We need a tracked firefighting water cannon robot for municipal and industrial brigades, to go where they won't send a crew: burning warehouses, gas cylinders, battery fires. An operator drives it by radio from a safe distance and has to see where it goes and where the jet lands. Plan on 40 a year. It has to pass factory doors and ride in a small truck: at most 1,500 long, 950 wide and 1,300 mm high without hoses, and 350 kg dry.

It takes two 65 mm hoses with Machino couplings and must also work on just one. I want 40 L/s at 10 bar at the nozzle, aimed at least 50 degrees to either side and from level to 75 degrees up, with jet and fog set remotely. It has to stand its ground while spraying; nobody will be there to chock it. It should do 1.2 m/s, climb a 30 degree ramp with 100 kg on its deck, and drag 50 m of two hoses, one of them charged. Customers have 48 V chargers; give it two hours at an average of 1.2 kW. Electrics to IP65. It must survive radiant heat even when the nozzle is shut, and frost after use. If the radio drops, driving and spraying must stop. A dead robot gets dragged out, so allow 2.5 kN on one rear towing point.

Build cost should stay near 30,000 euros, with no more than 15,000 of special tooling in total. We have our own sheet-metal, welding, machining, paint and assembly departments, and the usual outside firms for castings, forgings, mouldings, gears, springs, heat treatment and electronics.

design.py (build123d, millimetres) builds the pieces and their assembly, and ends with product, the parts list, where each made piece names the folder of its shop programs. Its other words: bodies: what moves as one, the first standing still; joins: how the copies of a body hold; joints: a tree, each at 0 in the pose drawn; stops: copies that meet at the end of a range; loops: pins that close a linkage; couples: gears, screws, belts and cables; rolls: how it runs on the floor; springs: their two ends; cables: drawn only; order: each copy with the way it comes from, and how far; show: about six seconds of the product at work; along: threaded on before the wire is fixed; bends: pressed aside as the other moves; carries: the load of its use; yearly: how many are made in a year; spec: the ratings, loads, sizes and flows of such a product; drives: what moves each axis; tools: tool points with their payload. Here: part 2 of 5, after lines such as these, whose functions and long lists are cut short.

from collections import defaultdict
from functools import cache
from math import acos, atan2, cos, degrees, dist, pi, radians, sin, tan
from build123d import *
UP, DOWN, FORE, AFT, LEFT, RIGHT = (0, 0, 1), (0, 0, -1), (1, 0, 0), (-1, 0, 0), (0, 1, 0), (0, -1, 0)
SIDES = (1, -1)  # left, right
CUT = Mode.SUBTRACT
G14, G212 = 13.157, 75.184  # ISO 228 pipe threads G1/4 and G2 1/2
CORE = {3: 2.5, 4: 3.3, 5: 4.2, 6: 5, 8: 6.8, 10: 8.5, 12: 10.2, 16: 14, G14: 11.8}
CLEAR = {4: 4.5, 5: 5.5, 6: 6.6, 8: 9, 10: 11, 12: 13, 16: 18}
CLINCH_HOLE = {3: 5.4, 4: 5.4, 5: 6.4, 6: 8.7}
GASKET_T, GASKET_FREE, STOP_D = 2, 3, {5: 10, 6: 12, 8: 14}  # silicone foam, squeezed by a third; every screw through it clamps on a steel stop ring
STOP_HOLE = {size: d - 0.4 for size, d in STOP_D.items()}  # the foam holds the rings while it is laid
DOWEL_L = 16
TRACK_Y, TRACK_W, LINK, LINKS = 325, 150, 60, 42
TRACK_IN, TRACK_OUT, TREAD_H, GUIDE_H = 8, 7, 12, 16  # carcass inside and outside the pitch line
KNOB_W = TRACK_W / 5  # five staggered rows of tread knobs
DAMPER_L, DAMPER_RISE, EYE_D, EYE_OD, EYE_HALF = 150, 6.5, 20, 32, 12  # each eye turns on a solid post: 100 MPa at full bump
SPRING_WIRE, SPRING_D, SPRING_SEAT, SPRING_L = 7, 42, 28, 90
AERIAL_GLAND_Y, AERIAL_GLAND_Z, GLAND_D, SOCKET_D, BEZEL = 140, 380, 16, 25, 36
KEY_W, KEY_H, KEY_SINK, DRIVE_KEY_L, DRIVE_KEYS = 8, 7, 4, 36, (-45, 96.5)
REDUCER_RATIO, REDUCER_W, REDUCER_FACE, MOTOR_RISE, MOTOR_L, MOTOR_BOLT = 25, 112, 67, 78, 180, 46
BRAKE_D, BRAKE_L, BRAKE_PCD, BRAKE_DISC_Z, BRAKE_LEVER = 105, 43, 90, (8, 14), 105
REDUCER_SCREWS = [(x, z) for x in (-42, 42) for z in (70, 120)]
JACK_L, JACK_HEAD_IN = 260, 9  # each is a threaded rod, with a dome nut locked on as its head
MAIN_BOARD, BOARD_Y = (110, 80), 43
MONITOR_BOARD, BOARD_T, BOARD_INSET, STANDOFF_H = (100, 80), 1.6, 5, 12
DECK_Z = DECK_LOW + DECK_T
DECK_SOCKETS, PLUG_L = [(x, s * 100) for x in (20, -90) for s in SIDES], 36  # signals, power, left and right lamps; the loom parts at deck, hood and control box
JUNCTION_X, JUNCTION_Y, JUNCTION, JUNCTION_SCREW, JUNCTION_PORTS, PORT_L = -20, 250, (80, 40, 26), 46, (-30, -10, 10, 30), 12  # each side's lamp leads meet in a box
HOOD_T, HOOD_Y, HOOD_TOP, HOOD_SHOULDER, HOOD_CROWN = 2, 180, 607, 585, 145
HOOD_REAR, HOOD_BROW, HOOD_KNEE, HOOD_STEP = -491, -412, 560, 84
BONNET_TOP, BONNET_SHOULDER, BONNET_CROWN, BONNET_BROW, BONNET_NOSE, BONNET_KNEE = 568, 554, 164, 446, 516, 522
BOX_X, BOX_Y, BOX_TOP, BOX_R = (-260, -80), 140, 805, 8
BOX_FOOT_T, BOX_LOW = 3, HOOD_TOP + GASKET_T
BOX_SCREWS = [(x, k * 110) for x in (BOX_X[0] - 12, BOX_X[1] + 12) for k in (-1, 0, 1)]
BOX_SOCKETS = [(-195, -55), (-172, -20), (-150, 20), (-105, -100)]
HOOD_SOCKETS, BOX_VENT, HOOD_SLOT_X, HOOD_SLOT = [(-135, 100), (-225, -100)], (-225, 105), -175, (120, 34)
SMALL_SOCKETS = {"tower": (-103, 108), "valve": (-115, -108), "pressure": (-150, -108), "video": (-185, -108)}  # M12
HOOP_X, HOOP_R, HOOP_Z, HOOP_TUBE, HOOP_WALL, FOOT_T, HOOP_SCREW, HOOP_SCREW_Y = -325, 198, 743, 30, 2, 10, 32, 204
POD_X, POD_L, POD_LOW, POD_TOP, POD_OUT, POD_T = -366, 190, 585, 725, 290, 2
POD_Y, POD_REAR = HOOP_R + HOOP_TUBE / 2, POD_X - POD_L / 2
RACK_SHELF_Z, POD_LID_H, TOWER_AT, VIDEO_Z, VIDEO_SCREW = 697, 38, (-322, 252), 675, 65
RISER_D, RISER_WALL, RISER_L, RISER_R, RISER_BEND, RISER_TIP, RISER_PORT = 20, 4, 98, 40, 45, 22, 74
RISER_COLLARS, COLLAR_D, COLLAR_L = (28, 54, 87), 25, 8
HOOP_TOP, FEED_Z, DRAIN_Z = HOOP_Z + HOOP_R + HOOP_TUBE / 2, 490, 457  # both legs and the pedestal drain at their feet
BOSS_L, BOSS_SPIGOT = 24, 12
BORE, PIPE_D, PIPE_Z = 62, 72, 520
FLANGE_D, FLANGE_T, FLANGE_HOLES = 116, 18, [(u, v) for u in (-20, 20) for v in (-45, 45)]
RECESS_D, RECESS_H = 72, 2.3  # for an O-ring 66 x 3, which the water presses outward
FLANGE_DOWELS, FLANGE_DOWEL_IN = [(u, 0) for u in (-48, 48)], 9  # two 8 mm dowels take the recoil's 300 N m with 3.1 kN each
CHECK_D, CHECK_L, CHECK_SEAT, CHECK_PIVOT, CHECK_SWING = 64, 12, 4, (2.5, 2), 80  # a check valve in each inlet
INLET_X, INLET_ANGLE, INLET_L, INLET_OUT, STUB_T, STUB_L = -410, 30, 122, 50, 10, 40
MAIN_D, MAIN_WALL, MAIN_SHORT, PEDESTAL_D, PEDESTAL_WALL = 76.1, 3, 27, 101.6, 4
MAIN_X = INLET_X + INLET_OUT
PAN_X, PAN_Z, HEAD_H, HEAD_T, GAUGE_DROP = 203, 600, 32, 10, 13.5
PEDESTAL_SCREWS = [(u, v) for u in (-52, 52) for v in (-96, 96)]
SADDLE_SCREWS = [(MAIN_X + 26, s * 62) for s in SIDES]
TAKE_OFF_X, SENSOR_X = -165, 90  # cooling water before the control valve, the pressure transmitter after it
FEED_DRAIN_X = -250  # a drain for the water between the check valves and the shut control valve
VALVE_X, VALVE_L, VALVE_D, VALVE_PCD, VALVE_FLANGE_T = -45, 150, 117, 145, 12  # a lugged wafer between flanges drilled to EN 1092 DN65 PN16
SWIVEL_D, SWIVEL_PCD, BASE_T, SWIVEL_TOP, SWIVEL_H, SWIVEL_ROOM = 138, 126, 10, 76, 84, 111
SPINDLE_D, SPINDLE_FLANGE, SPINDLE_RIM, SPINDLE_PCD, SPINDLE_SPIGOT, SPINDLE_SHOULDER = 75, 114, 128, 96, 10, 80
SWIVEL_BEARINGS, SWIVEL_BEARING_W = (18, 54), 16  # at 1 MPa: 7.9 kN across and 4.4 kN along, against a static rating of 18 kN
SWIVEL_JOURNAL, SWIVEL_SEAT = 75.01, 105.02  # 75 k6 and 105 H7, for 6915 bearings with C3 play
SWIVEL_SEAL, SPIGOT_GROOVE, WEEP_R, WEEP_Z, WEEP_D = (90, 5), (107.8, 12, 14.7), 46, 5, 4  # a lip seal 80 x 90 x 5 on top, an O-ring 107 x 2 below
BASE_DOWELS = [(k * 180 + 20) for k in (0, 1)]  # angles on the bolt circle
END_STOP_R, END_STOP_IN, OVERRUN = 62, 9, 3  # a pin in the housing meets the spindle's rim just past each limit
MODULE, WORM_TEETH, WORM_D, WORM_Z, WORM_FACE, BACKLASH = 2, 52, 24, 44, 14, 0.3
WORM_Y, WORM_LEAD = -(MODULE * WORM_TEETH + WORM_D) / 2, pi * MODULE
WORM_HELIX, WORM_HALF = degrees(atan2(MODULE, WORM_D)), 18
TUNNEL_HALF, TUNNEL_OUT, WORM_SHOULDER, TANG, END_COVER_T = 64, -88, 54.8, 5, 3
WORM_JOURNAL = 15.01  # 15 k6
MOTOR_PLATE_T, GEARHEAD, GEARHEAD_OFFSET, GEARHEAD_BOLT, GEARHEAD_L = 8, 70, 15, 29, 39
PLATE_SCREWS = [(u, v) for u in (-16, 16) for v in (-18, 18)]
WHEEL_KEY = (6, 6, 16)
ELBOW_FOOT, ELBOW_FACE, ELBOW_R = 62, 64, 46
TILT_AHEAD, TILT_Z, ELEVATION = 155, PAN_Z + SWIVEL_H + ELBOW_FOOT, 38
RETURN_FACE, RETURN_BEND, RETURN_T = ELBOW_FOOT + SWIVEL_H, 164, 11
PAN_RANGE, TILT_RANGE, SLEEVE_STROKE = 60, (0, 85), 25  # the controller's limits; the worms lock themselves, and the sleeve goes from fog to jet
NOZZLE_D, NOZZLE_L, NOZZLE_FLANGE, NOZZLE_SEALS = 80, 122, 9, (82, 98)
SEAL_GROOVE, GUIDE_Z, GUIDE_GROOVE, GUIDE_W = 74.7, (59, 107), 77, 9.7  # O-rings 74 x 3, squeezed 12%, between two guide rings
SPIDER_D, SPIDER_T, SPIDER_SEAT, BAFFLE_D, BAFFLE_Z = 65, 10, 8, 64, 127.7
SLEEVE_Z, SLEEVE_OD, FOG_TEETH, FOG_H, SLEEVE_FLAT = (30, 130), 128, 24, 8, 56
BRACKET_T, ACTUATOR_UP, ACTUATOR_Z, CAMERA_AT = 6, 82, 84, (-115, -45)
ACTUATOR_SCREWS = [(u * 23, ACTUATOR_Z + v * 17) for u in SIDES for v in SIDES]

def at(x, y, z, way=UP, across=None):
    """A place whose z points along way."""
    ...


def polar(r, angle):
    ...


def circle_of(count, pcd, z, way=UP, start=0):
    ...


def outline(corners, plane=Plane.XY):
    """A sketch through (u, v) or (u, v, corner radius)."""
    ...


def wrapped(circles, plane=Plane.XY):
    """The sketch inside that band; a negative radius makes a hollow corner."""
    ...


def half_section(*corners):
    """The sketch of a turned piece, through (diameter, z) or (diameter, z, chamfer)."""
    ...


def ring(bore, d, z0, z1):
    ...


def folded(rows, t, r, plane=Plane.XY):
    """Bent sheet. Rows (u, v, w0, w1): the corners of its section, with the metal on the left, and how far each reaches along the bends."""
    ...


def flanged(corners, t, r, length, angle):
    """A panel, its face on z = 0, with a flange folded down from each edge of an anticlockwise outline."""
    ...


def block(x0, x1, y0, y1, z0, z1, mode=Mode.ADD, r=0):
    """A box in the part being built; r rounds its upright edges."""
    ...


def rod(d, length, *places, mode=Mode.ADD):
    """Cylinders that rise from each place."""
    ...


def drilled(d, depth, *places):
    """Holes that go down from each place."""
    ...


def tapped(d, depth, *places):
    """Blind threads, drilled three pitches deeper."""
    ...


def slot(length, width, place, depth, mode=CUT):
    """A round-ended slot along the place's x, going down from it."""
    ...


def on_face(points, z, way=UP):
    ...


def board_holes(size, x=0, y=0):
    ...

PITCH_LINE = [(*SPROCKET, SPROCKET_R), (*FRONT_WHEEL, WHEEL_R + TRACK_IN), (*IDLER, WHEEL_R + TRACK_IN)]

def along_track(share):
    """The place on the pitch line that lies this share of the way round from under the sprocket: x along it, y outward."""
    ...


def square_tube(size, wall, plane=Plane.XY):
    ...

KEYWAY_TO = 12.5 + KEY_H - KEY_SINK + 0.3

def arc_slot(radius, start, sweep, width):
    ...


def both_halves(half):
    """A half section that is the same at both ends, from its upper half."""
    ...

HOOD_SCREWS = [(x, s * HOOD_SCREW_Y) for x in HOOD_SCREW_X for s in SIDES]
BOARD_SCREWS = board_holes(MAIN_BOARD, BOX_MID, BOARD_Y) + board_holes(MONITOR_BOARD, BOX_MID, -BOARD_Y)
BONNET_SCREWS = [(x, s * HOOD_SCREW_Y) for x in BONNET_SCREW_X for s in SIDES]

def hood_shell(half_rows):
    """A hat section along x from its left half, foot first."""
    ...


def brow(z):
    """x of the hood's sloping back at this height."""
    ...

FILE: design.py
@cache
def make_hood():
    foot, full = DECK_Z + HOOD_T, (HOOD_REAR, HOOD_STEP)
    with BuildPart() as part:
        add(hood_shell([(HOOD_Y + 20, foot, *full), (HOOD_Y, foot, *full), (HOOD_Y, HOOD_KNEE, *full), (HOOD_Y, HOOD_SHOULDER, brow(HOOD_SHOULDER), HOOD_STEP), (HOOD_CROWN, HOOD_TOP, HOOD_BROW, HOOD_STEP - 16)]))
        drilled(CLEAR[5], HOOD_T, *on_face(HOOD_SCREWS, foot))
        drilled(CLINCH_HOLE[5], HOOD_T, *on_face(BOX_SCREWS, HOOD_TOP))
        drilled(CLINCH_HOLE[3], HOOD_T, *on_face(BOARD_SCREWS, HOOD_TOP))
        drilled(SOCKET_D + 0.5, HOOD_T, *on_face(HOOD_SOCKETS, HOOD_TOP))
        drilled(GLAND_D + 0.5, HOOD_T, *on_face([BOX_VENT, *SMALL_SOCKETS.values()], HOOD_TOP))
        for s in SIDES:
            block(HOOP_X - 50, HOOP_X + 50, *sorted((s * (HOOD_Y - 5), s * (HOOD_Y + 20))), DECK_Z, DECK_Z + 16, CUT)  # round the hoop's foot
            slot(*HOOD_SLOT, at(HOOD_SLOT_X, s * HOOD_Y, FEED_Z, (0, s, 0)), HOOD_T)  # cooling hose and lamp leads
            rise = Vector(0, s * (HOOD_CROWN - HOOD_Y), HOOD_TOP - HOOD_SHOULDER)
            for x in (-394, -374, -354, 4, 24, 44):
                slot(22, 8, at(x, s * (HOOD_Y + HOOD_CROWN) / 2, (HOOD_TOP + HOOD_SHOULDER) / 2, (0, s * rise.Z, HOOD_Y - HOOD_CROWN), tuple(rise)), HOOD_T)  # vents
    return part.part


@cache
def make_hood_back():
    inner = HOOD_Y - HOOD_T
    rows = [(brow(HOOD_TOP - 1.5), HOOD_TOP - 1.5, -HOOD_CROWN + 2, HOOD_CROWN - 2), (brow(HOOD_SHOULDER - 3), HOOD_SHOULDER - 3, -inner, inner), (HOOD_REAR, HOOD_KNEE, -inner, inner), (HOOD_REAR, DECK_Z + 5, -inner, inner)]
    with BuildPart() as part:
        add(folded(rows, HOOD_T, HOOD_T, Plane.XZ))
        block(HOOD_REAR - 1, HOOD_REAR + 3, -126, 126, DECK_Z, HOOD_KNEE + 1, CUT)  # the inlet comes through
        back = Plane((HOOD_REAR, 0, HOOD_KNEE), RIGHT, (HOOD_KNEE - HOOD_TOP, 0, HOOD_BROW - HOOD_REAR))
        extrude(outline([(-126, -5), (126, -5), (126, 42, 30), (-126, 42, 30)], back), -HOOD_T - 1, mode=CUT)
    return part.part


@cache
def make_hood_step():
    inner = HOOD_Y - HOOD_T
    rows = [(HOOD_STEP, BONNET_TOP + 1, -inner, inner), (HOOD_STEP, HOOD_SHOULDER - 2, -inner, inner), (HOOD_STEP - 15, HOOD_TOP - 1, -HOOD_CROWN + 2, HOOD_CROWN - 2)]
    with BuildPart() as part:
        add(folded(rows, HOOD_T, HOOD_T, Plane.XZ))
    return part.part


def nose(z):
    return BONNET_BROW + (BONNET_NOSE - BONNET_BROW) * (BONNET_TOP - z) / (BONNET_TOP - BONNET_KNEE)


@cache
def make_bonnet():
    foot, rear = DECK_Z + HOOD_T, HOOD_STEP + 1
    with BuildPart() as part:
        add(hood_shell([(HOOD_Y + 20, foot, rear, BONNET_NOSE), (HOOD_Y, foot, rear, BONNET_NOSE), (HOOD_Y, BONNET_KNEE, rear, BONNET_NOSE),
                        (HOOD_Y, BONNET_SHOULDER, rear, nose(BONNET_SHOULDER)), (BONNET_CROWN, BONNET_TOP, rear, BONNET_BROW)]))
        drilled(CLEAR[5], HOOD_T, *on_face(BONNET_SCREWS, foot))
        slot(320, 110, at(PAN_X - 105, 0, BONNET_TOP), HOOD_T)  # slides on round the pedestal
    return part.part


@cache
def make_bonnet_nose():
    inner = HOOD_Y - HOOD_T
    rows = [(BONNET_NOSE, DECK_Z + 11, -inner, inner), (BONNET_NOSE, BONNET_KNEE, -inner, inner), (nose(BONNET_SHOULDER - 2), BONNET_SHOULDER - 2, -inner, inner), (nose(BONNET_TOP - 1.5), BONNET_TOP - 1.5, -BONNET_CROWN + 2, BONNET_CROWN - 2)]
    with BuildPart() as part:
        add(folded(rows, HOOD_T, HOOD_T, Plane.XZ))
    return part.part


@cache
def make_control_box():
    section = [(BOX_Y, BOX_LOW + BOX_FOOT_T), (BOX_Y, BOX_TOP), (-BOX_Y, BOX_TOP), (-BOX_Y, BOX_LOW + BOX_FOOT_T)]
    with BuildPart() as part:
        add(folded([(*p, *BOX_X) for p in section], HOOD_T, BOX_R / 2, Plane.YZ))
        drilled(SOCKET_D + 0.5, HOOD_T, *on_face(BOX_SOCKETS, BOX_TOP))
    return part.part


@cache
def make_control_box_end():
    inner, low, top = BOX_Y - HOOD_T, BOX_LOW + BOX_FOOT_T, BOX_TOP - HOOD_T
    with BuildPart() as part:
        extrude(outline([(-inner, low), (inner, low), (inner, top, BOX_R / 2), (-inner, top, BOX_R / 2)], Plane.YZ), HOOD_T / 2, both=True)
    return part.part


def box_frame(t, hole):
    block(BOX_X[0] - 24, BOX_X[1] + 24, -BOX_Y - 3, BOX_Y + 3, 0, t, r=4)
    block(BOX_X[0] + 6, BOX_X[1] - 6, 12 - BOX_Y, BOX_Y - 12, 0, t, CUT, r=6)
    drilled(hole, t, *on_face(BOX_SCREWS, t))


@cache
def make_control_box_foot():
    with BuildPart() as part:
        box_frame(BOX_FOOT_T, CLEAR[5])
    return part.part


@cache
def make_box_gasket():
    with BuildPart() as part:
        box_frame(GASKET_FREE, STOP_HOLE[5])
    return part.part


# ======== Rack: TIG-welded stainless; the hoop carries the cooling water to its sprinklers

HOOP_LEG = HOOP_Z - DECK_Z - FOOT_T
HOOP_PORTS = [at(0, s * POD_Y, z - HOOP_Z, (0, s, 0)) for s, z in ((1, FEED_Z), (1, DRAIN_Z), (-1, DRAIN_Z))]


@cache
def make_hoop():
    with BuildPart() as part:
        for s in SIDES:
            extrude(square_tube(HOOP_TUBE, HOOP_WALL, Plane((0, s * HOOP_R, 0))), -HOOP_LEG)
        revolve(square_tube(HOOP_TUBE, HOOP_WALL, Plane((0, HOOP_R, 0))), Axis.X, 180)
        drilled(BOSS_SPIGOT, HOOP_WALL + 1, at(0, 0, HOOP_TOP - HOOP_Z), *HOOP_PORTS)
    return part.part


@cache
def make_hoop_foot():
    with BuildPart() as part:
        block(-46, 46, HOOP_R - HOOP_SCREW_Y - 17, 16, 0, FOOT_T, r=5)
        drilled(CLEAR[8], FOOT_T, *[at(s * HOOP_SCREW, 0, FOOT_T) for s in SIDES])
    return part.part


@cache
def make_pod():
    span = (-POD_L / 2, POD_L / 2)
    with BuildPart() as part:
        add(folded([(POD_OUT, POD_TOP, *span), (POD_Y, POD_TOP, *span), (POD_Y, POD_LOW, *span)], POD_T, POD_T, Plane.YZ))
        drilled(CLEAR[12], POD_T, at(TOWER_AT[0] - POD_X, TOWER_AT[1], POD_TOP))
        drilled(CLEAR[5], POD_T, *[at(s * VIDEO_SCREW, POD_Y, VIDEO_Z - 20, RIGHT) for s in SIDES])
    return part.part


POD_WEB = (POD_OUT - POD_Y - POD_T, POD_TOP - POD_LOW - POD_T)


@cache
def make_pod_web():
    w, h = POD_WEB
    with BuildPart() as part:
        extrude(outline([(0, 0, POD_T), (0, -h), (16, -h), (w, 0)]), POD_T / 2, both=True)
    return part.part


@cache
def make_pod_web_open():
    """Cut back round the video transmitter."""
    w, h = POD_WEB
    with BuildPart() as part:
        extrude(outline([(0, 0, POD_T), (0, -h), (12, -h), (20, -22, 8), (w, -12), (w, 0)]), POD_T / 2, both=True)
    return part.part


@cache
def make_pod_lid():
    u, v = POD_L / 2 - 2 * POD_T, (POD_OUT - POD_Y) / 2 - 2 * POD_T - 2
    with BuildPart() as part:
        add(flanged([(-u, -v), (u, -v), (u, v), (-u, v)], POD_T, POD_T, POD_LID_H, 90))
    return part.part


@cache
def make_rack_shelf():
    span = (-POD_Y, POD_Y)
    with BuildPart() as part:
        add(folded([(HOOP_X - HOOP_TUBE / 2, RACK_SHELF_Z, *span), (POD_REAR, RACK_SHELF_Z, *span), (POD_REAR, RACK_SHELF_Z - 29, *span)], POD_T, POD_T, Plane.XZ))
        for s in SIDES:
            slot(2 * (POD_Y - HOOP_SCREW_Y) + 16, 16, at(HOOP_X - HOOP_SCREW, s * POD_Y, RACK_SHELF_Z, UP, LEFT), POD_T)  # for the driver to the foot's screw
    return part.part


@cache
def make_rack_gusset():
    with BuildPart() as part:
        extrude(outline([(0, 0), (115, 0), (115, 4), (20, 42), (0, 42)]), POD_T / 2, both=True)
    return part.part


RISER_END = Pos(RISER_R, 0, RISER_L) * Rot(0, RISER_BEND, 0) * Pos(-RISER_R, 0, RISER_TIP)


@cache
def make_sprinkler_pipe():
    bore = RISER_D - 2 * RISER_WALL
    annulus = lambda place: Face(Wire.make_circle(RISER_D / 2, Plane(place)), [Wire.make_circle(bore / 2, Plane(place))])
    with BuildPart() as part:
        extrude(annulus(Pos()), RISER_L)
        revolve(annulus(Pos(0, 0, RISER_L)), Axis((RISER_R, 0, RISER_L), LEFT), RISER_BEND)
        extrude(annulus(RISER_END), -RISER_TIP)
        drilled(G14, 12, RISER_END)
        drilled(BOSS_SPIGOT, RISER_D / 2, at(-RISER_D / 2, 0, RISER_PORT, AFT))
    return part.part


@cache
def make_riser_collar():
    with BuildPart() as part:
        revolve(half_section((RISER_D + 0.2, 0), (COLLAR_D, 0, 0.8), (COLLAR_D, COLLAR_L, 0.8), (RISER_D + 0.2, COLLAR_L)), Axis.Z)
    return part.part


@cache
def make_port_boss():
    with BuildPart() as part:
        revolve(half_section((7, -3), (BOSS_SPIGOT - 0.2, -3, 0.4), (BOSS_SPIGOT - 0.2, 0), (20, 0, 0.5), (20, BOSS_L, 0.5), (7, BOSS_L)), Axis.Z)
        tapped(G14, 12, at(0, 0, BOSS_L))
    return part.part


# ======== Manifold

def flange_holes(place):
    return [place * Pos(u, v) for u, v in FLANGE_HOLES]


def flange_blank(place, d=FLANGE_D, t=FLANGE_T):
    """A cast flange behind its face; its back is coned for draft."""
    return place * Solid.revolve(half_section((0, 0), (d, 0), (d, -t), (PIPE_D + 8, -t - 2.5), (PIPE_D - 4, -t - 8), (0, -t - 8)), 360, Axis.Z)


def seal_recess(place):
    drilled(RECESS_D, RECESS_H, place)


def tube_bend(d, radius, start, axis, angle):
    return Solid.revolve(Face(Wire.make_circle(d / 2, Plane(start))), angle, axis)


INLET_FACES = [Rot(0, 0, -s * INLET_ANGLE) * at(-INLET_L, 0, 0, AFT) for s in SIDES]
INLET_OUTLET = at(INLET_OUT, 0, 0, FORE)


def breeching_way(d, past=0):
    """Both inlets and their common outlet, run on past the faces."""
    legs = [face * Solid.make_cylinder(d / 2, length + past, Plane((0, 0, -length))) for face, length in zip([*INLET_FACES, INLET_OUTLET], (INLET_L, INLET_L, INLET_OUT))]
    return Solid.make_sphere(d / 2 + 2).fuse(*legs)


def breeching_body():
    return breeching_way(PIPE_D, -4).fuse(*[flange_blank(face) for face in (*INLET_FACES, INLET_OUTLET)])


@cache
def make_inlet_breeching():
    with BuildPart() as part:
        add(breeching_body())
        add(breeching_way(BORE, 1), mode=CUT)
        for face in (*INLET_FACES, INLET_OUTLET):
            seal_recess(face)
            drilled(8, FLANGE_T + 4, *flange_holes(face))
    return part.part


@cache
def make_inlet_stub():
    with BuildPart() as part:  # G2 1/2 for the coupling
        revolve(half_section((CHECK_D, 0, 0.4), (FLANGE_D, 0, 0.5), (FLANGE_D, STUB_T, 1), (71, STUB_T), (71, STUB_T + 8), (G212, STUB_T + 8), (G212, STUB_L, 1.5), (BORE, STUB_L, 0.5),
                             (BORE, CHECK_L - RECESS_H), (CHECK_D, CHECK_L - RECESS_H)), Axis.Z)
        drilled(CLEAR[8], STUB_T, *flange_holes(Pos(0, 0, STUB_T)))
    return part.part


SADDLE_T = 6


@cache
def make_pipe_saddle():
    """The feed pipe's flange, which stands on the deck."""
    drop = PIPE_Z - DECK_Z - SADDLE_T
    with BuildPart() as part:
        extrude(wrapped([(-45, 5 - drop, 5), (45, 5 - drop, 5), (0, 0, FLANGE_D / 2)]), FOOT_T)
        drilled(BORE, FOOT_T, at(0, 0, FOOT_T))
        drilled(CLEAR[8], FOOT_T, *flange_holes(Pos(0, 0, FOOT_T)))
    return part.part


@cache
def make_saddle_foot():
    with BuildPart() as part:
        block(MAIN_X - 8, MAIN_X + 40, -76, 76, 0, SADDLE_T, r=5)
        drilled(CLEAR[6], SADDLE_T, *on_face(SADDLE_SCREWS, SADDLE_T))
    return part.part


VALVE_FACES = [VALVE_X + u * VALVE_L / 2 for u in (-1, 1)]
FEED_ENDS, MAIN_ENDS = (MAIN_X + FOOT_T, VALVE_FACES[0] - VALVE_FLANGE_T), (VALVE_FACES[1] + VALVE_FLANGE_T, PAN_X - MAIN_SHORT)
FEED_PORT, MAIN_PORT = at(TAKE_OFF_X, MAIN_D / 2, 0, LEFT), at(SENSOR_X, -MAIN_D / 2, 0, RIGHT)
FEED_DRAIN = at(FEED_DRAIN_X, 0, -MAIN_D / 2, DOWN)


def ported_pipe(ends, *ports):
    add(at(0, 0, 0, FORE) * Solid.revolve(ring(MAIN_D - 2 * MAIN_WALL, MAIN_D, *ends), 360, Axis.Z))
    drilled(BOSS_SPIGOT, MAIN_WALL + 2, *ports)


@cache
def make_feed_pipe():
    with BuildPart() as part:
        ported_pipe(FEED_ENDS, FEED_PORT, FEED_DRAIN)
    return part.part


@cache
def make_main_pipe():
    with BuildPart() as part:
        ported_pipe(MAIN_ENDS, MAIN_PORT)
    return part.part


def square_flange(z, t):
    """Cut square round its four bolts, to pass under the hood."""
    extrude(wrapped([(*polar(VALVE_PCD / 2, 45 + 90 * k), 17) for k in range(4)], Plane.XY.offset(z)), t)
    drilled(BORE, t, at(0, 0, z + t))
    drilled(CLEAR[16], t, *circle_of(4, VALVE_PCD, z + t, start=45))


@cache
def make_valve_flange():
    with BuildPart() as part:
        square_flange(0, VALVE_FLANGE_T)
    return part.part


PEDESTAL_ENDS = (DECK_Z + FOOT_T, PAN_Z - HEAD_H)
PEDESTAL_HOLE = MAIN_D + 0.15
PEDESTAL_PORT = at(PEDESTAL_D / 2, 0, DRAIN_Z, FORE)

@cache
def make_pedestal():
    with BuildPart() as part:
        revolve(ring(PEDESTAL_D - 2 * PEDESTAL_WALL, PEDESTAL_D, *PEDESTAL_ENDS), Axis.Z)
        rod(PEDESTAL_HOLE, PEDESTAL_D, at(0, 0, PIPE_Z, AFT), mode=CUT)
        drilled(BOSS_SPIGOT, PEDESTAL_WALL + 2, PEDESTAL_PORT)
    return part.part


@cache
def make_pedestal_foot():
    with BuildPart() as part:
        block(-68, 68, -112, 112, 0, FOOT_T, r=15)
        drilled(12, FOOT_T, *circle_of(4, SWIVEL_PCD, FOOT_T, start=45))  # for the driver to the swivel's screws
        drilled(CLEAR[8], FOOT_T, *on_face(PEDESTAL_SCREWS, FOOT_T))
    return part.part


HEAD_D = 104
BASE_PINS = [Pos(*polar(SWIVEL_PCD / 2, angle)) for angle in BASE_DOWELS]
GAUGE_PORT = at(0, 1.5 - HEAD_D / 2, -GAUGE_DROP, RIGHT)


@cache
def make_pedestal_head():
    low = PEDESTAL_ENDS[1] - PAN_Z
    with BuildPart() as part:
        revolve(half_section((BORE, 0, 0.5), (SWIVEL_D, 0, 0.5), (SWIVEL_D, -HEAD_T, 0.5), (HEAD_D, -HEAD_T), (HEAD_D, low, 1), (72, low), (BORE, low + 5)), Axis.Z)
        drilled(CLEAR[6], HEAD_T, *circle_of(4, SWIVEL_PCD, 0, start=45))
        drilled(6.2, HEAD_T, *BASE_PINS)
        rod(20, 20, GAUGE_PORT, mode=CUT)  # spot face
        drilled(G14, 12, GAUGE_PORT)
        drilled(CORE[G14], 30, GAUGE_PORT)
    return part.part


# ======== Swivel

@cache
def make_swivel_base():
    seat, spigot, (root, low, high) = SWIVEL_BEARINGS[0], SWIVEL_ROOM - 0.06, SPIGOT_GROOVE
    top, floor = seat + SWIVEL_BEARING_W - 2, seat - 4
    with BuildPart() as part:
        revolve(half_section((82, 0), (SWIVEL_D, 0, 0.5), (SWIVEL_D, BASE_T, 0.5), (spigot, BASE_T), (spigot, low), (root, low), (root, high), (spigot, high), (spigot, top, 0.5), (SWIVEL_SEAT, top, 0.5), (SWIVEL_SEAT, seat),
                             (97, seat), (97, floor), (SPINDLE_D + 1.6, floor), (SPINDLE_D, floor - 2.2), (SPINDLE_D, 2.3), (82, 2.3)), Axis.Z)
        drilled(CLEAR[6], BASE_T, *circle_of(4, SWIVEL_PCD, BASE_T, start=45))
        drilled(6, BASE_T, *[pin * Pos(0, 0, BASE_T) for pin in BASE_PINS])
        drilled(WEEP_D - 1, floor - WEEP_Z, at(-WEEP_R, 0, floor))  # what passes the seal runs out here, short of the bearings
        drilled(WEEP_D, SWIVEL_D / 2 - WEEP_R + 2, at(-SWIVEL_D / 2, 0, WEEP_Z, AFT))
    return part.part


TUNNEL_ENDS = {u: at(u * TUNNEL_HALF, WORM_Y, WORM_Z, (u, 0, 0)) for u in SIDES}
HOUSING_ROOF, WORM_SEAT = SWIVEL_BEARINGS[1] + SWIVEL_BEARING_W + 0.2, 31.99  # 32 M7
END_STOP, GREASE_PORT = at(0, -END_STOP_R, SWIVEL_TOP), at(0, TUNNEL_OUT, WORM_Z, RIGHT)
ROOM_LEAD, SEAT_LEAD = 1.2, 0.6


def housing_outline():
    with BuildSketch() as sketch:
        Circle(SWIVEL_D / 2)
        Rectangle(2 * TUNNEL_HALF, SWIVEL_D, mode=Mode.INTERSECT)
        add(outline([(-TUNNEL_HALF, TUNNEL_OUT, 3), (TUNNEL_HALF, TUNNEL_OUT, 3), (TUNNEL_HALF, 0), (-TUNNEL_HALF, 0)]))
    return sketch.sketch


@cache
def make_swivel_housing():
    seat, seal = SWIVEL_BEARINGS[1], SWIVEL_SEAL[0]
    with BuildPart() as part:
        extrude(housing_outline().moved(Pos(0, 0, BASE_T)), SWIVEL_TOP - BASE_T)
        revolve(half_section((0, BASE_T), (SWIVEL_ROOM + 2 * ROOM_LEAD * tan(radians(30)), BASE_T), (SWIVEL_ROOM, BASE_T + ROOM_LEAD), (SWIVEL_ROOM, seat), (SWIVEL_SEAT, seat), (SWIVEL_SEAT, HOUSING_ROOF),
                             (seal, HOUSING_ROOF), (seal, SWIVEL_TOP - SEAT_LEAD), (seal + 2 * SEAT_LEAD, SWIVEL_TOP), (0, SWIVEL_TOP)), Axis.Z, mode=CUT)
        drilled(WORM_SEAT, 2 * TUNNEL_HALF, TUNNEL_ENDS[1])
        with Locations(*[end * Pos(0, 0, -SEAT_LEAD / 2) for end in TUNNEL_ENDS.values()]):
            Cone(WORM_SEAT / 2, WORM_SEAT / 2 + SEAT_LEAD, SEAT_LEAD, mode=CUT)
        tapped(6, 14, *circle_of(4, SWIVEL_PCD, BASE_T, DOWN, 45))
        tapped(5, 11, *[end * Pos(u, v) for end in TUNNEL_ENDS.values() for u, v in PLATE_SCREWS])
        drilled(6, WORM_Y - TUNNEL_OUT, GREASE_PORT)
        drilled(8, END_STOP_IN + 1, END_STOP)
    return part.part


SPINDLE_SEALS = (8, SWIVEL_H + SPINDLE_SPIGOT / 2)
CLIP_Z = SWIVEL_BEARINGS[0] - 2.5
STOP_ARCS = [(150 - PAN_RANGE - OVERRUN, 2 * (PAN_RANGE + OVERRUN)), (330 - TILT_RANGE[1] - OVERRUN, TILT_RANGE[1] - TILT_RANGE[0] + 2 * OVERRUN)]  # start and sweep of the pin's way, for pan and for tilt
STOP_NOTCH = 10


def stop_notch(start, sweep):
    """The first and last angle of the middle line of a notch in the rim."""
    spare = degrees((STOP_NOTCH - 8) / 2 / END_STOP_R)
    return start + spare, start + sweep - spare


@cache
def make_spindle():
    d, top, shoulder, seat = SWIVEL_JOURNAL, SWIVEL_H + SPINDLE_SPIGOT, SWIVEL_BEARINGS[1] + SWIVEL_BEARING_W, SWIVEL_BEARINGS[0]
    free, slip = SPINDLE_D - 0.3, SPINDLE_D - 0.1  # the lower end stays clear of its bore under the recoil; the upper end is the elbow's pilot
    groove = lambda land, z: [(land, z - 2), (70.2, z - 2), (70.2, z + 2), (land, z + 2)]
    with BuildPart() as part:
        revolve(half_section((BORE, 3, 0.5), (free, 3, 0.8), *groove(free, SPINDLE_SEALS[0]), (free, CLIP_Z - 0.15), (72, CLIP_Z - 0.15), (72, seat), (free, seat), (d, seat + 0.8), (d, shoulder),
                             (SPINDLE_SHOULDER, shoulder, 0.6), (SPINDLE_SHOULDER, SWIVEL_TOP + 1), (SPINDLE_RIM, SWIVEL_TOP + 1, 0.5), (SPINDLE_RIM, SWIVEL_H, 0.5), (slip, SWIVEL_H),
                             *groove(slip, SPINDLE_SEALS[1]), (slip, top, 0.8), (BORE, top, 0.5)), Axis.Z)
        with Locations(*circle_of(6, SPINDLE_PCD, SWIVEL_TOP + 1, DOWN)):
            CounterSinkHole(CLEAR[6] / 2, 13.6 / 2, SWIVEL_H - SWIVEL_TOP - 1, 90)
        slot(WHEEL_KEY[2], WHEEL_KEY[0], at(SPINDLE_D / 2 + 0.5, 0, WORM_Z, FORE, UP), 4)
        for first, last in (stop_notch(*arc) for arc in STOP_ARCS):
            extrude(arc_slot(END_STOP_R, first, last - first, STOP_NOTCH).moved(Pos(0, 0, SWIVEL_TOP)), SWIVEL_H - SWIVEL_TOP, UP, mode=CUT)
    return part.part


WHEEL_KEYWAY, WHEEL_HUB, WHEEL_BORE = SPINDLE_D / 2 + 2.8, 83, SPINDLE_D + 0.06


def gear_outline(module, teeth, backlash, throat):
    """Involute teeth, the first on x; module and the 20 degree flanks are those of the worm. throat: how far they stand out to follow its curve."""
    pitch_r, pressure = module * teeth / 2, radians(20)
    base, root, foot, tip = pitch_r * cos(pressure), pitch_r - 1.25 * module + throat, pitch_r - module + throat, pitch_r + module + min(throat, module / 2)
    involute = lambda r: tan(acos(base / r)) - acos(base / r)
    half = lambda r: degrees((pi * module / 2 - backlash) / 2 / pitch_r + throat * tan(pressure) / pitch_r + involute(pitch_r) - involute(r))
    edges = []
    for k in range(teeth):
        a, on = k * 360 / teeth, lambda r, angle: Vector(*polar(r, angle))
        flank = lambda s: [on(r, a + s * half(r)) for r in (foot, (foot + tip) / 2, tip)]
        edges += [Edge.make_three_point_arc(*flank(-1)), Edge.make_three_point_arc(flank(-1)[2], on(tip, a), flank(1)[2]), Edge.make_three_point_arc(*flank(1)[::-1]),
                  Edge.make_three_point_arc(flank(1)[0], on(root, a + 180 / teeth), on(foot, a + 360 / teeth - half(foot)))]
    return Wire(edges)


@cache
def make_worm_wheel():
    """Throated by the gear cutter, so that the worm bears along a line: 290 MPa at the rated torque."""
    hub, worm_r = (SWIVEL_BEARINGS[1] - SWIVEL_BEARINGS[0] - SWIVEL_BEARING_W) / 2, WORM_D / 2
    twist = lambda z: Rot(0, 0, degrees(z * tan(radians(WORM_HELIX)) / (MODULE * WORM_TEETH / 2)))
    sections = [Pos(0, 0, z) * twist(z) * gear_outline(MODULE, WORM_TEETH, BACKLASH, 0.85 * (worm_r - (worm_r ** 2 - z ** 2) ** 0.5)) for z in (k * WORM_FACE / 4 for k in range(-2, 3))]
    with BuildPart() as part:
        add(Solid.make_loft(sections))
        rod(WHEEL_HUB, 2 * hub, Pos(0, 0, -hub))
        revolve(half_section((0, -hub), (WHEEL_BORE + 1, -hub), (WHEEL_BORE, 0.5 - hub), (WHEEL_BORE, hub - 0.5), (WHEEL_BORE + 1, hub), (0, hub)), Axis.Z, mode=CUT)
        block(0, WHEEL_KEYWAY, -WHEEL_KEY[0] / 2, WHEEL_KEY[0] / 2, -hub, hub, CUT)
    return part.part


WORM_ROOT, WORM_TIP, WORM_END = WORM_D - 2.5 * MODULE, WORM_D + 2 * MODULE, TUNNEL_HALF - 0.5
WORM_GAP = WORM_LEAD / 2 - 2.5 * MODULE * tan(radians(20))  # at the root


def worm_section():
    neck = WORM_ROOT - 0.6
    half = [(WORM_TIP, WORM_HALF), (neck, WORM_HALF), (neck, WORM_SHOULDER), (WORM_JOURNAL, WORM_SHOULDER), (WORM_JOURNAL, WORM_END, 0.5), (0, WORM_END)]
    return both_halves(half)


@cache
def make_worm():
    flare = (WORM_TIP + 1 - WORM_ROOT) / 2 * tan(radians(20))
    gap = half_section((WORM_ROOT, -WORM_GAP / 2), (WORM_TIP + 1, -WORM_GAP / 2 - flare), (WORM_TIP + 1, WORM_GAP / 2 + flare), (WORM_ROOT, WORM_GAP / 2))
    turn = Solid.sweep(gap, Edge.make_helix(WORM_LEAD, WORM_LEAD, WORM_D / 2), is_frenet=True)
    with BuildPart() as part:
        revolve(worm_section(), Axis.Z)
        for k in range(-4, 4):
            add(Pos(0, 0, k * WORM_LEAD) * turn, mode=CUT, clean=False)
        for u in SIDES:
            block(-8, 8, -TANG / 2, TANG / 2, *sorted((u * WORM_END, u * (WORM_END - 7.5))), CUT)  # for the gearmotor's tang, and for a hand crank
    return part.part


GEARHEAD_SCREWS = [(u * GEARHEAD_BOLT, GEARHEAD_OFFSET + v * GEARHEAD_BOLT) for u in SIDES for v in SIDES]


@cache
def make_motor_plate():
    half = GEARHEAD / 2
    with BuildPart() as part:
        block(-half, half, -26, GEARHEAD_OFFSET + half, 0, MOTOR_PLATE_T, r=4)
        drilled(22, MOTOR_PLATE_T, at(0, 0, MOTOR_PLATE_T))
        drilled(5, MOTOR_PLATE_T, *on_face(GEARHEAD_SCREWS, MOTOR_PLATE_T))
        with Locations(*on_face(PLATE_SCREWS, MOTOR_PLATE_T)):
            CounterSinkHole(CLEAR[5] / 2, 11.4 / 2, MOTOR_PLATE_T, 90)
    return part.part


@cache
def make_worm_cover():
    with BuildPart() as part:
        block(-24, 24, -25, 25, 0, END_COVER_T, r=5)
        drilled(22, END_COVER_T, at(0, 0, END_COVER_T))
        drilled(CLEAR[5], END_COVER_T, *on_face(PLATE_SCREWS, END_COVER_T))
    return part.part


# ======== Monitor castings; each lies with its parting on z = 0

ELBOW_INLET, ELBOW_OUTLET = at(0, -ELBOW_FOOT, 0, RIGHT), at(ELBOW_FACE, 0, 0, FORE, UP)
ELBOW_SCREWS = [ELBOW_INLET * p for p in circle_of(6, SPINDLE_PCD, 0, start=30)]
ELBOW_PINS, ELBOW_LEAD = [ELBOW_OUTLET * Pos(u, v) for u, v in FLANGE_DOWELS], 1.6


def elbow_way(d, past=0):
    start = at(0, -ELBOW_R, 0, LEFT)
    return tube_bend(d, ELBOW_R, start, Axis((ELBOW_R, -ELBOW_R, 0), DOWN), 90).fuse(
        Solid.make_cylinder(d / 2, ELBOW_FOOT - ELBOW_R + past, Plane(at(0, -ELBOW_R, 0, RIGHT))), Solid.make_cylinder(d / 2, ELBOW_FACE - ELBOW_R + past, Plane(at(ELBOW_R, 0, 0, FORE))))


def elbow_body():
    return elbow_way(PIPE_D, -4).fuse(flange_blank(ELBOW_INLET, SPINDLE_FLANGE), flange_blank(ELBOW_OUTLET))


@cache
def make_elbow():
    with BuildPart() as part:
        add(elbow_body())
        add(elbow_way(BORE, 1), mode=CUT)
        drilled(SPINDLE_D, SPINDLE_SPIGOT + 0.5, ELBOW_INLET)
        with Locations(ELBOW_INLET * Pos(0, 0, -ELBOW_LEAD / 2)):
            Cone(SPINDLE_D / 2, SPINDLE_D / 2 + ELBOW_LEAD * tan(radians(30)), ELBOW_LEAD, mode=CUT)  # leads the O-ring in
        tapped(6, 12, *ELBOW_SCREWS)
        seal_recess(ELBOW_OUTLET)
        tapped(8, 12, *flange_holes(ELBOW_OUTLET))
        drilled(8, FLANGE_DOWEL_IN + 1, *ELBOW_PINS)
    return part.part


RETURN_INLET, RETURN_OUTLET = at(0, ELBOW_FACE, 0, RIGHT), at(TILT_AHEAD, RETURN_FACE, 0, RIGHT)
RETURN_SCREWS = [RETURN_OUTLET * p for p in circle_of(4, SWIVEL_PCD, 0, start=45)]
RETURN_HOLES = {8: flange_holes(RETURN_INLET), 6: RETURN_SCREWS}
RETURN_PINS = {8.03: [RETURN_INLET * Pos(u, v) for u, v in FLANGE_DOWELS], 6.2: [RETURN_OUTLET * Rot(0, 0, 90) * pin for pin in BASE_PINS]}


def return_way(d, past=0):
    legs = [Solid.make_cylinder(d / 2, RETURN_BEND - face.position.Y + past, Plane(at(face.position.X, RETURN_BEND, 0, RIGHT))) for face in (RETURN_INLET, RETURN_OUTLET)]
    return tube_bend(d, TILT_AHEAD / 2, at(0, RETURN_BEND, 0, LEFT), Axis((TILT_AHEAD / 2, RETURN_BEND, 0), DOWN), 180).fuse(*legs)


def return_body():
    return return_way(PIPE_D, -4).fuse(flange_blank(RETURN_INLET, t=RETURN_T), flange_blank(RETURN_OUTLET, SWIVEL_D, RETURN_T))


@cache
def make_return_bend():
    with BuildPart() as part:
        add(return_body())
        add(return_way(BORE, 1), mode=CUT)
        for size, places in RETURN_HOLES.items():
            drilled(CLEAR[size], RETURN_T, *places)
            drilled(size + 7, 8, *[p * Pos(0, 0, 1 - RETURN_T) for p in places])  # spot faces
        for size, places in RETURN_PINS.items():
            drilled(size, RETURN_T + 4, *places)
    return part.part


# ======== Nozzle; y is its top

def nozzle_screws(z):
    return flange_holes(Pos(0, 0, z) * Rot(0, 0, 90))


@cache
def make_nozzle_body():
    d = NOZZLE_D - 0.6  # the sleeve touches only the rings
    rings = sorted([(z - 2, z + 2, SEAL_GROOVE) for z in NOZZLE_SEALS] + [(z - 0.1, z + GUIDE_W + 0.1, GUIDE_GROOVE) for z in GUIDE_Z])
    grooves = [p for z0, z1, root in rings for p in ((d, z0), (root, z0), (root, z1), (d, z1))]
    with BuildPart() as part:
        revolve(half_section((SPIDER_D, 0), (FLANGE_D, 0, 0.5), (FLANGE_D, NOZZLE_FLANGE, 1), (d, NOZZLE_FLANGE), *grooves, (d, NOZZLE_L, 1), (74, NOZZLE_L), (58, NOZZLE_L - 8), (58, SPIDER_SEAT), (SPIDER_D, SPIDER_SEAT)), Axis.Z)
        drilled(CLEAR[8], NOZZLE_FLANGE, *nozzle_screws(NOZZLE_FLANGE))
        drilled(8.2, NOZZLE_FLANGE, *[Pos(v, u, NOZZLE_FLANGE) for u, v in FLANGE_DOWELS])
    return part.part


@cache
def make_nozzle_spider():
    with BuildPart() as part:  # three vanes carry the baffle's 2.2 kN; their tips lie between the elbow and the nozzle's shoulder
        with BuildSketch():
            Circle(12)
            with PolarLocations(SPIDER_D / 4, 3):
                Rectangle(SPIDER_D / 2, 8)
            Circle((SPIDER_D - 0.4) / 2, mode=Mode.INTERSECT)
        extrude(amount=SPIDER_T)
        drilled(CLEAR[8], SPIDER_T, at(0, 0, SPIDER_T))
    return part.part


@cache
def make_nozzle_stem():
    with BuildPart() as part:  # its baffle leaves a ring gap of 5.4, 930 mm2, for 40 L/s at 1 MPa
        revolve(half_section((0, SPIDER_SEAT), (16, SPIDER_SEAT, 0.5), (16, BAFFLE_Z - 27), (BAFFLE_D, BAFFLE_Z - 3), (BAFFLE_D, BAFFLE_Z, 0.5), (0, BAFFLE_Z)), Axis.Z)
        tapped(8, 16, at(0, 0, SPIDER_SEAT, DOWN))
    return part.part


FOG_RING, FOG_GAP = (104, 118), 6


@cache
def make_pattern_sleeve():
    (z0, z1), (inner, outer) = SLEEVE_Z, FOG_RING
    with BuildPart() as part:
        revolve(half_section((NOZZLE_D, z0 + 2.5), (NOZZLE_D + 1.8, z0), (96, z0, 1), (96, z0 + 10), (SLEEVE_OD, z0 + 24), (SLEEVE_OD, z1 - 5), (outer, z1), (outer, z1 + FOG_H), (inner - 2, z1 + FOG_H), (inner - 6, z1), (NOZZLE_D, z1 - 9)), Axis.Z)
        with PolarLocations(inner / 2, FOG_TEETH), Locations((0, 0, z1 + 1)):
            Box(30, FOG_GAP, FOG_H, align=(Align.CENTER, Align.CENTER, Align.MIN), mode=CUT)  # the teeth stand 2 into the cone of water and break it into fingers
        block(-40, 40, SLEEVE_FLAT, SLEEVE_OD, z0, z1, CUT)
        tapped(4, 8, *[at(x, SLEEVE_FLAT, z, LEFT) for x, z in ACTUATOR_SCREWS])
    return part.part


@cache
def make_nozzle_bracket():
    """Anchors the actuator's rod and carries the camera."""
    with BuildPart() as part:
        extrude(wrapped([(0, 0, FLANGE_D / 2), (0, ACTUATOR_UP, 12), (-62, 38, -8), (*CAMERA_AT, 16)]), BRACKET_T)
        drilled(NOZZLE_D + 1, BRACKET_T, at(0, 0, BRACKET_T))
        drilled(CLEAR[8], BRACKET_T, *nozzle_screws(BRACKET_T))
        drilled(CLEAR[6], BRACKET_T, *on_face([(0, ACTUATOR_UP), CAMERA_AT], BRACKET_T))
    return part.part


# ======== Boards

def bare_board(size):
    block(-size[0] / 2, size[0] / 2, -size[1] / 2, size[1] / 2, 0, BOARD_T)
    drilled(3.2, BOARD_T, *on_face(board_holes(size), BOARD_T))


@cache
def make_main_board():
    with BuildPart() as part:
        bare_board(MAIN_BOARD)
    return part.part


@cache
def make_monitor_board():
    with BuildPart() as part:
        bare_board(MONITOR_BOARD)
    return part.part


# ======== Standard parts

HEXAGON = {4: 7, 5: 8, 6: 10, 8: 13, 10: 16, 12: 18, 16: 24}
SOCKET = {3: (5.5, 2.5), 4: (7, 3), 5: (8.5, 4), 6: (10, 5), 8: (13, 6), 10: (16, 8)}  # ISO 4762 head, key


def hexagon(flats, z0, z1, mode=Mode.ADD):
    extrude(outline([polar(flats / 3 ** 0.5, 60 * k) for k in range(6)], Plane.XY.offset(z0)), z1 - z0, mode=mode)


@cache
def make_cap_screw(d, length):
    head, key = SOCKET[d]
    with BuildPart() as part:
        revolve(half_section((0, -length), (d, -length, d / 10), (d, 0), (head, 0), (head, d, d / 10), (0, d)), Axis.Z)
        hexagon(key, 0.45 * d, d, CUT)
    return part.part


@cache
def make_button_screw(d, length):
    head, high = {4: (7.6, 2.2), 5: (9.5, 2.75), 6: (10.5, 3.3), 8: (14, 4.4)}[d]
    with BuildPart() as part:
        revolve(half_section((0, -length), (d, -length, d / 10), (d, 0), (head, 0), (head, 0.15 * high), (0.85 * head, 0.55 * high), (0.5 * head, high), (0, high)), Axis.Z)
        hexagon(SOCKET[d][1] - 1 + (d == 4) / 2, 0.3 * high, high, CUT)
    return part.part


@cache
def make_sunk_screw(d, length):
    with BuildPart() as part:
        revolve(half_section((0, -length), (d, -length, d / 10), (d, -0.62 * d), (2.24 * d, 0), (0, 0)), Axis.Z)
        hexagon(d - 2, -0.4 * d, 0, CUT)
    return part.part


@cache
def make_hex_bolt(d, length):
    with BuildPart() as part:
        revolve(half_section((0, -length), (d, -length, 0.6), (d, 0), (0, 0)), Axis.Z)
        hexagon(HEXAGON[d], 0, 0.64 * d)
    return part.part


@cache
def make_flange_bolt(length):
    """M10, DIN 6921."""
    with BuildPart() as part:
        revolve(half_section((0, -length), (10, -length, 0.6), (10, 0), (21.8, 0), (21.8, 1.5), (15, 3.2), (0, 3.2)), Axis.Z)
        hexagon(15, 1.5, 9.2)
    return part.part


@cache
def make_dowel(d):
    with BuildPart() as part:
        revolve(half_section((0, 0), (d, 0, d / 10), (d, DOWEL_L, d / 10), (0, DOWEL_L)), Axis.Z)
    return part.part


@cache
def make_nut(d, high, flats=None, collar=0):
    with BuildPart() as part:
        hexagon(flats or HEXAGON[d], 0, high)
        if collar:
            rod(0.9 * HEXAGON[d], collar, Pos(0, 0, high))
        rod(d, high + collar, Pos(), mode=CUT)
    return part.part


@cache
def make_jack_bolt():
    with BuildPart() as part:
        revolve(half_section((0, -JACK_L), (8, -JACK_L, 0.6), (8, 0), (0, 0)), Axis.Z)
    return part.part


@cache
def make_dome_nut():
    """M8, DIN 1587."""
    with BuildPart() as part:
        hexagon(HEXAGON[8], 0, 6.4)
        revolve(outline([(0, 0), (6.15, 0), (6.15, 16, 6), (0, 16)], Plane.XZ), Axis.Z)
        rod(8, 9.6, Pos(), mode=CUT)
    return part.part


@cache
def make_clinch_nut(d):
    body, high = {4: (7.9, 2), 5: (8.7, 2), 6: (11, 4)}[d]
    with BuildPart() as part:
        revolve(half_section((d, -0.9), (CLINCH_HOLE[d], -0.9), (CLINCH_HOLE[d], 0), (body, 0), (body, high), (d, high)), Axis.Z)
    return part.part


@cache
def make_blind_clinch(d, sheet, body, high, depth):
    """A self-clinching nut or standoff with a closed end; its thread opens at z = -sheet in a nut, and at the top in a standoff. Its knurl isn't drawn"""
    with BuildPart() as part:
        rod(CLINCH_HOLE[d], sheet, at(0, 0, 0, DOWN))
        rod(body, high, Pos())
        drilled(d, depth, at(0, 0, -sheet, DOWN) if body > CLINCH_HOLE[d] else Pos(0, 0, high))
    return part.part


@cache
def make_ring(bore, d, high):
    """A bearing's inner or outer ring, a lip seal, a stop ring, a bonded seal."""
    with BuildPart() as part:
        revolve(ring(bore, d, 0, high), Axis.Z)
    return part.part


@cache
def make_bearing_ring(bore, d, high, outer):
    race, ball, play = bore + (d - bore) / 3, (d - bore) / 4, 0.05 * outer
    row = [(race + 2 * play, high / 4 - play), (race + ball + 2 * play, high / 3 - play), (race + ball + 2 * play, 2 * high / 3 + play), (race + 2 * play, 3 * high / 4 + play)]
    seat = d if outer else bore
    with BuildPart() as part:
        revolve(half_section((seat, 0), (race + 2 * play, 0), *row, (race + 2 * play, high), (seat, high)), Axis.Z)
    return part.part


@cache
def make_o_ring(bore, cord):
    with BuildPart() as part:
        Torus((bore + cord) / 2, cord / 2)
    return part.part


@cache
def make_key(w, h, length):
    with BuildPart() as part:
        slot(length, w, Pos(0, 0, h), h, Mode.ADD)
    return part.part


@cache
def make_circlip(groove, d, t):
    with BuildPart() as part:
        revolve(ring(groove, d, 0, t), Axis.Z)
        block(0, d, -d / 28, d / 28, 0, t, CUT)
    return part.part


@cache
def make_guide_ring():
    with BuildPart() as part:
        revolve(ring(GUIDE_GROOVE, NOZZLE_D - 0.08, 0, GUIDE_W), Axis.Z)
        block(0, NOZZLE_D, -1.5, 1.5, 0, GUIDE_W, CUT)
    return part.part


@cache
def make_grease_nipple():
    with BuildPart() as part:
        revolve(half_section((0, -5.5), (6, -5.5, 0.5), (6, 0), (4.8, 0), (4.8, 6), (6.5, 7), (6.5, 10, 1.5), (0, 10)), Axis.Z)
        hexagon(7, 0, 3)
    return part.part


@cache
def make_cover_plug():
    with BuildPart() as part:
        revolve(half_section((0, -END_COVER_T), (22, -END_COVER_T, 0.5), (22, 0), (27, 0), (27, 2, 0.8), (0, 2)), Axis.Z)
    return part.part


@cache
def make_standoff(d, flats, high, stud, depth):
    """Male and female; a rubber mount has the same form."""
    with BuildPart() as part:
        if flats > 15:
            rod(flats, high, Pos())
        else:
            hexagon(flats, 0, high)
        rod(d, stud, at(0, 0, 0, DOWN))
        drilled(d, depth, Pos(0, 0, high))
    return part.part


@cache
def make_gland(d, cable):
    with BuildPart() as part:
        revolve(half_section((0, -12), (d, -12), (d, 0), (d + 5, 0), (d + 5, 20, 3), (0, 20)), Axis.Z)
        hexagon(d + 6, 0, 4)
        drilled(cable, 32, Pos(0, 0, 20))
    return part.part


@cache
def make_panel_socket():
    """Circular connector M23."""
    with BuildPart() as part:
        revolve(half_section((0, -12), (SOCKET_D, -12, 0.6), (SOCKET_D, 0), (23, 0), (23, 16, 0.5), (0, 16)), Axis.Z)
        hexagon(SOCKET_D + 5, 0, 4)
    return part.part


@cache
def make_cable_plug():
    with BuildPart() as part:
        revolve(half_section((23, 6), (28, 6, 0.8), (28, 22, 0.8), (26, 22), (26, PLUG_L, 2), (0, PLUG_L), (0, 16), (23, 16)), Axis.Z)
    return part.part


SMALL_PLUG_L = 40


@cache
def make_small_socket():
    """Circular connector M12, IEC 61076-2-101."""
    with BuildPart() as part:
        revolve(half_section((0, -12), (GLAND_D, -12, 0.6), (GLAND_D, 0), (12, 0), (12, 14, 0.5), (0, 14)), Axis.Z)
        hexagon(GLAND_D + 3, 0, 4)
    return part.part


@cache
def make_small_plug():
    with BuildPart() as part:
        revolve(half_section((12, 6), (15, 6, 0.5), (15, 18), (14, 18), (14, SMALL_PLUG_L, 2), (0, SMALL_PLUG_L), (0, 14), (12, 14)), Axis.Z)
    return part.part


@cache
def make_junction_box():
    """The trunk's gland is on top, and one for each lamp's lead on the side."""
    length, width, high = JUNCTION
    with BuildPart() as part:
        block(-length / 2, length / 2, -width / 2, width / 2, 0, high, r=4)
        block(-JUNCTION_SCREW - 6, JUNCTION_SCREW + 6, -10, 10, 0, 4, r=4)
        rod(18, PORT_L, Pos(0, 0, high))
        rod(14, PORT_L, *[at(x, width / 2, high / 2, LEFT) for x in JUNCTION_PORTS])
        drilled(CLEAR[4], 4, *[at(s * JUNCTION_SCREW, 0, 4) for s in SIDES])
    return part.part


@cache
def make_grommet():
    with BuildPart() as part:
        slot(*[size + 8 for size in HOOD_SLOT], Pos(0, 0, 2), 2, Mode.ADD)
        slot(*HOOD_SLOT, Pos(), HOOD_T, Mode.ADD)
        slot(*[size + 2 for size in HOOD_SLOT], Pos(0, 0, -HOOD_T), 2, Mode.ADD)
        slot(*[size - 5 for size in HOOD_SLOT], Pos(0, 0, 2), HOOD_T + 4)
    return part.part


# ======== Bought units

@cache
def make_track():
    band = lambda grow: wrapped([(x, z, r + grow) for x, z, r in PITCH_LINE])
    half = TRACK_W / 2
    knob = Solid.extrude(outline([(-14, TRACK_OUT - 3), (14, TRACK_OUT - 3), (9, TRACK_OUT + TREAD_H), (-9, TRACK_OUT + TREAD_H)], Plane.XY.offset(-KNOB_W / 2)), (0, 0, KNOB_W))
    guide = Solid.extrude(outline([(-6, -TRACK_IN - GUIDE_H), (6, -TRACK_IN - GUIDE_H), (11, 2 - TRACK_IN), (-11, 2 - TRACK_IN)], Plane.XY.offset(12)), (0, 0, 10))
    window = Solid.make_box(34, 24, 22, Plane((-17, -TRACK_IN - 4, -11)))
    cores, gaps = [along_track((k + 0.5) / LINKS) for k in range(LINKS)], [along_track(k / LINKS) for k in range(LINKS)]
    with BuildPart() as part:
        extrude(band(TRACK_OUT).cut(band(-TRACK_IN)).face(), half, both=True)
        add([p * window for p in gaps], mode=CUT)
        add([p * Pos(0, 0, k * KNOB_W) * knob for k in range(-2, 3) for p in (gaps if k % 2 else cores)])
        add([p * Pos(0, 0, z) * guide for p in cores for z in (0, -34)])
    return part.part


@cache
def make_damper_body():
    with BuildPart() as part:
        rod(EYE_OD, 2 * EYE_HALF, at(0, -EYE_HALF, 0, LEFT))
        revolve(half_section((0, 10), (18, 10), (18, SPRING_SEAT - 6), (44, SPRING_SEAT - 6), (44, SPRING_SEAT), (26, SPRING_SEAT), (26, 88), (10.1, 88), (10.1, 30), (0, 30)), Axis.Z)
        drilled(EYE_D, 2 * EYE_HALF, at(0, EYE_HALF, 0, LEFT))
    return part.part


@cache
def make_damper_spring():
    with BuildPart() as part:
        revolve(ring(SPRING_D - 2 * SPRING_WIRE, SPRING_D, 0, SPRING_L), Axis.Z)
    return part.part


@cache
def make_damper_rod():
    seat = SPRING_SEAT + SPRING_L
    with BuildPart() as part:
        rod(EYE_OD, 2 * EYE_HALF, at(0, -EYE_HALF, DAMPER_L, LEFT))
        revolve(half_section((0, 58), (10, 58), (10, seat), (44, seat), (44, seat + 6), (18, seat + 6), (18, DAMPER_L - 10), (0, DAMPER_L - 10)), Axis.Z)
        drilled(EYE_D, 2 * EYE_HALF, at(0, EYE_HALF, DAMPER_L, LEFT))
    return part.part


MOTOR_SCREWS = [(u * MOTOR_BOLT, v * MOTOR_BOLT) for u in SIDES for v in SIDES]
MOTOR_FACE = at(REDUCER_FACE, MOTOR_RISE, 0, FORE)


@cache
def make_reducer():
    """Drawn in x and height about its output; either face goes against the hull."""
    half = REDUCER_W / 2
    with BuildPart() as part:
        extrude(wrapped([(0, 0, 42), (REDUCER_FACE - 5, 28, 5), (REDUCER_FACE - 5, 130, 5), (-48, 124, 11), (-48, 40, 11)]), half - 2, both=True)
        rod(76, REDUCER_W, Pos(0, 0, -half))
        rod(20, REDUCER_W, *on_face(REDUCER_SCREWS, -half))  # machined feet
        rod(61.9, REDUCER_W + 6.6, Pos(0, 0, -half - 3.3))  # its pilot enters the drive housing and shuts the bearings in, with 0.7 of float
        drilled(40.2, REDUCER_W + 8, Pos(0, 0, half + 4))
        rod(78.4, 24, Pos(0, 0, -12), mode=CUT)
        drilled(36.2, 50, MOTOR_FACE)
        drilled(78.2, 24, MOTOR_FACE * Pos(0, 0, -49.8))
        drilled(80, 3.5, MOTOR_FACE)
        drilled(8, 16, *[MOTOR_FACE * Pos(u, v) for u, v in MOTOR_SCREWS])
        drilled(10, 18, *on_face(REDUCER_SCREWS, half), *on_face(REDUCER_SCREWS, -half, DOWN))
    return part.part

@cache
def make_reducer_output():
    half = REDUCER_W / 2
    with BuildPart() as part:
        revolve(half_section((25, -half), (40, -half), (40, -11.9), (78, -11.9), (78, 11.9), (40, 11.9), (40, half), (25, half)), Axis.Z)
        block(0, KEYWAY_TO, -KEY_W / 2, KEY_W / 2, -half, half, CUT)
    return part.part


@cache
def make_reducer_input():
    with BuildPart() as part:
        revolve(half_section((0, -73.7), (77.8, -73.7), (77.8, -49.9), (36, -49.9), (36, -6), (19, -6), (19, -42), (0, -42)), Axis.Z)
        block(0, 12.3, -3, 3, -42, -6, CUT)
    return part.part


@cache
def make_drive_motor():
    with BuildPart() as part:
        block(-55, 55, -55, 55, 0, 10, r=8)
        revolve(half_section((0, -3), (79.9, -3, 0.5), (79.9, 0), (100, 0), (100, MOTOR_L, 3), (0, MOTOR_L)), Axis.Z)
        revolve(half_section((0, -3), (19.2, -3), (19.2, 25), (59, 25), (59, MOTOR_L - 35), (19.2, MOTOR_L - 35), (19.2, MOTOR_L), (0, MOTOR_L)), Axis.Z, mode=CUT)
        drilled(CLEAR[8], 10, *on_face(MOTOR_SCREWS, 10))
        drilled(5, 10, *circle_of(3, BRAKE_PCD, MOTOR_L))
    return part.part


@cache
def make_drive_rotor():
    with BuildPart() as part:
        revolve(half_section((0, -40), (19, -40, 1), (19, 25.2), (58, 25.2), (58, MOTOR_L - 35.2), (19, MOTOR_L - 35.2), (19, MOTOR_L + 24, 1), (0, MOTOR_L + 24)), Axis.Z)
        slot(28, 6, at(12, 0, -22, FORE, UP), 6, Mode.ADD)  # its key, DIN 6885 A 6 x 6
        slot(20, 6, at(12, 0, MOTOR_L + 12, FORE, UP), 6, Mode.ADD)  # and the brake's
    return part.part


@cache
def make_drive_brake():
    low, high = BRAKE_DISC_Z
    with BuildPart() as part:
        revolve(half_section((32, 0), (BRAKE_D, 0), (BRAKE_D, BRAKE_L, 2), (32, BRAKE_L), (32, high), (78, high), (78, low), (32, low)), Axis.Z)
        drilled(CLEAR[5], BRAKE_L, *circle_of(3, BRAKE_PCD, BRAKE_L))
        for z in (2, BRAKE_L - 9):
            block(-BRAKE_LEVER - 7, 2 - BRAKE_D / 2, -7, 7, z, z + 5, r=3)  # the release cable's anchor, and the lever that it pulls
    return part.part


@cache
def make_brake_disc():
    with BuildPart() as part:
        rod(30, 22, Pos(0, 0, 2))
        rod(77, BRAKE_DISC_Z[1] - BRAKE_DISC_Z[0] - 0.2, Pos(0, 0, BRAKE_DISC_Z[0] + 0.1))
        rod(19, 24, Pos(), mode=CUT)
        block(0, 12.3, -3, 3, 0, 24, CUT)
    return part.part
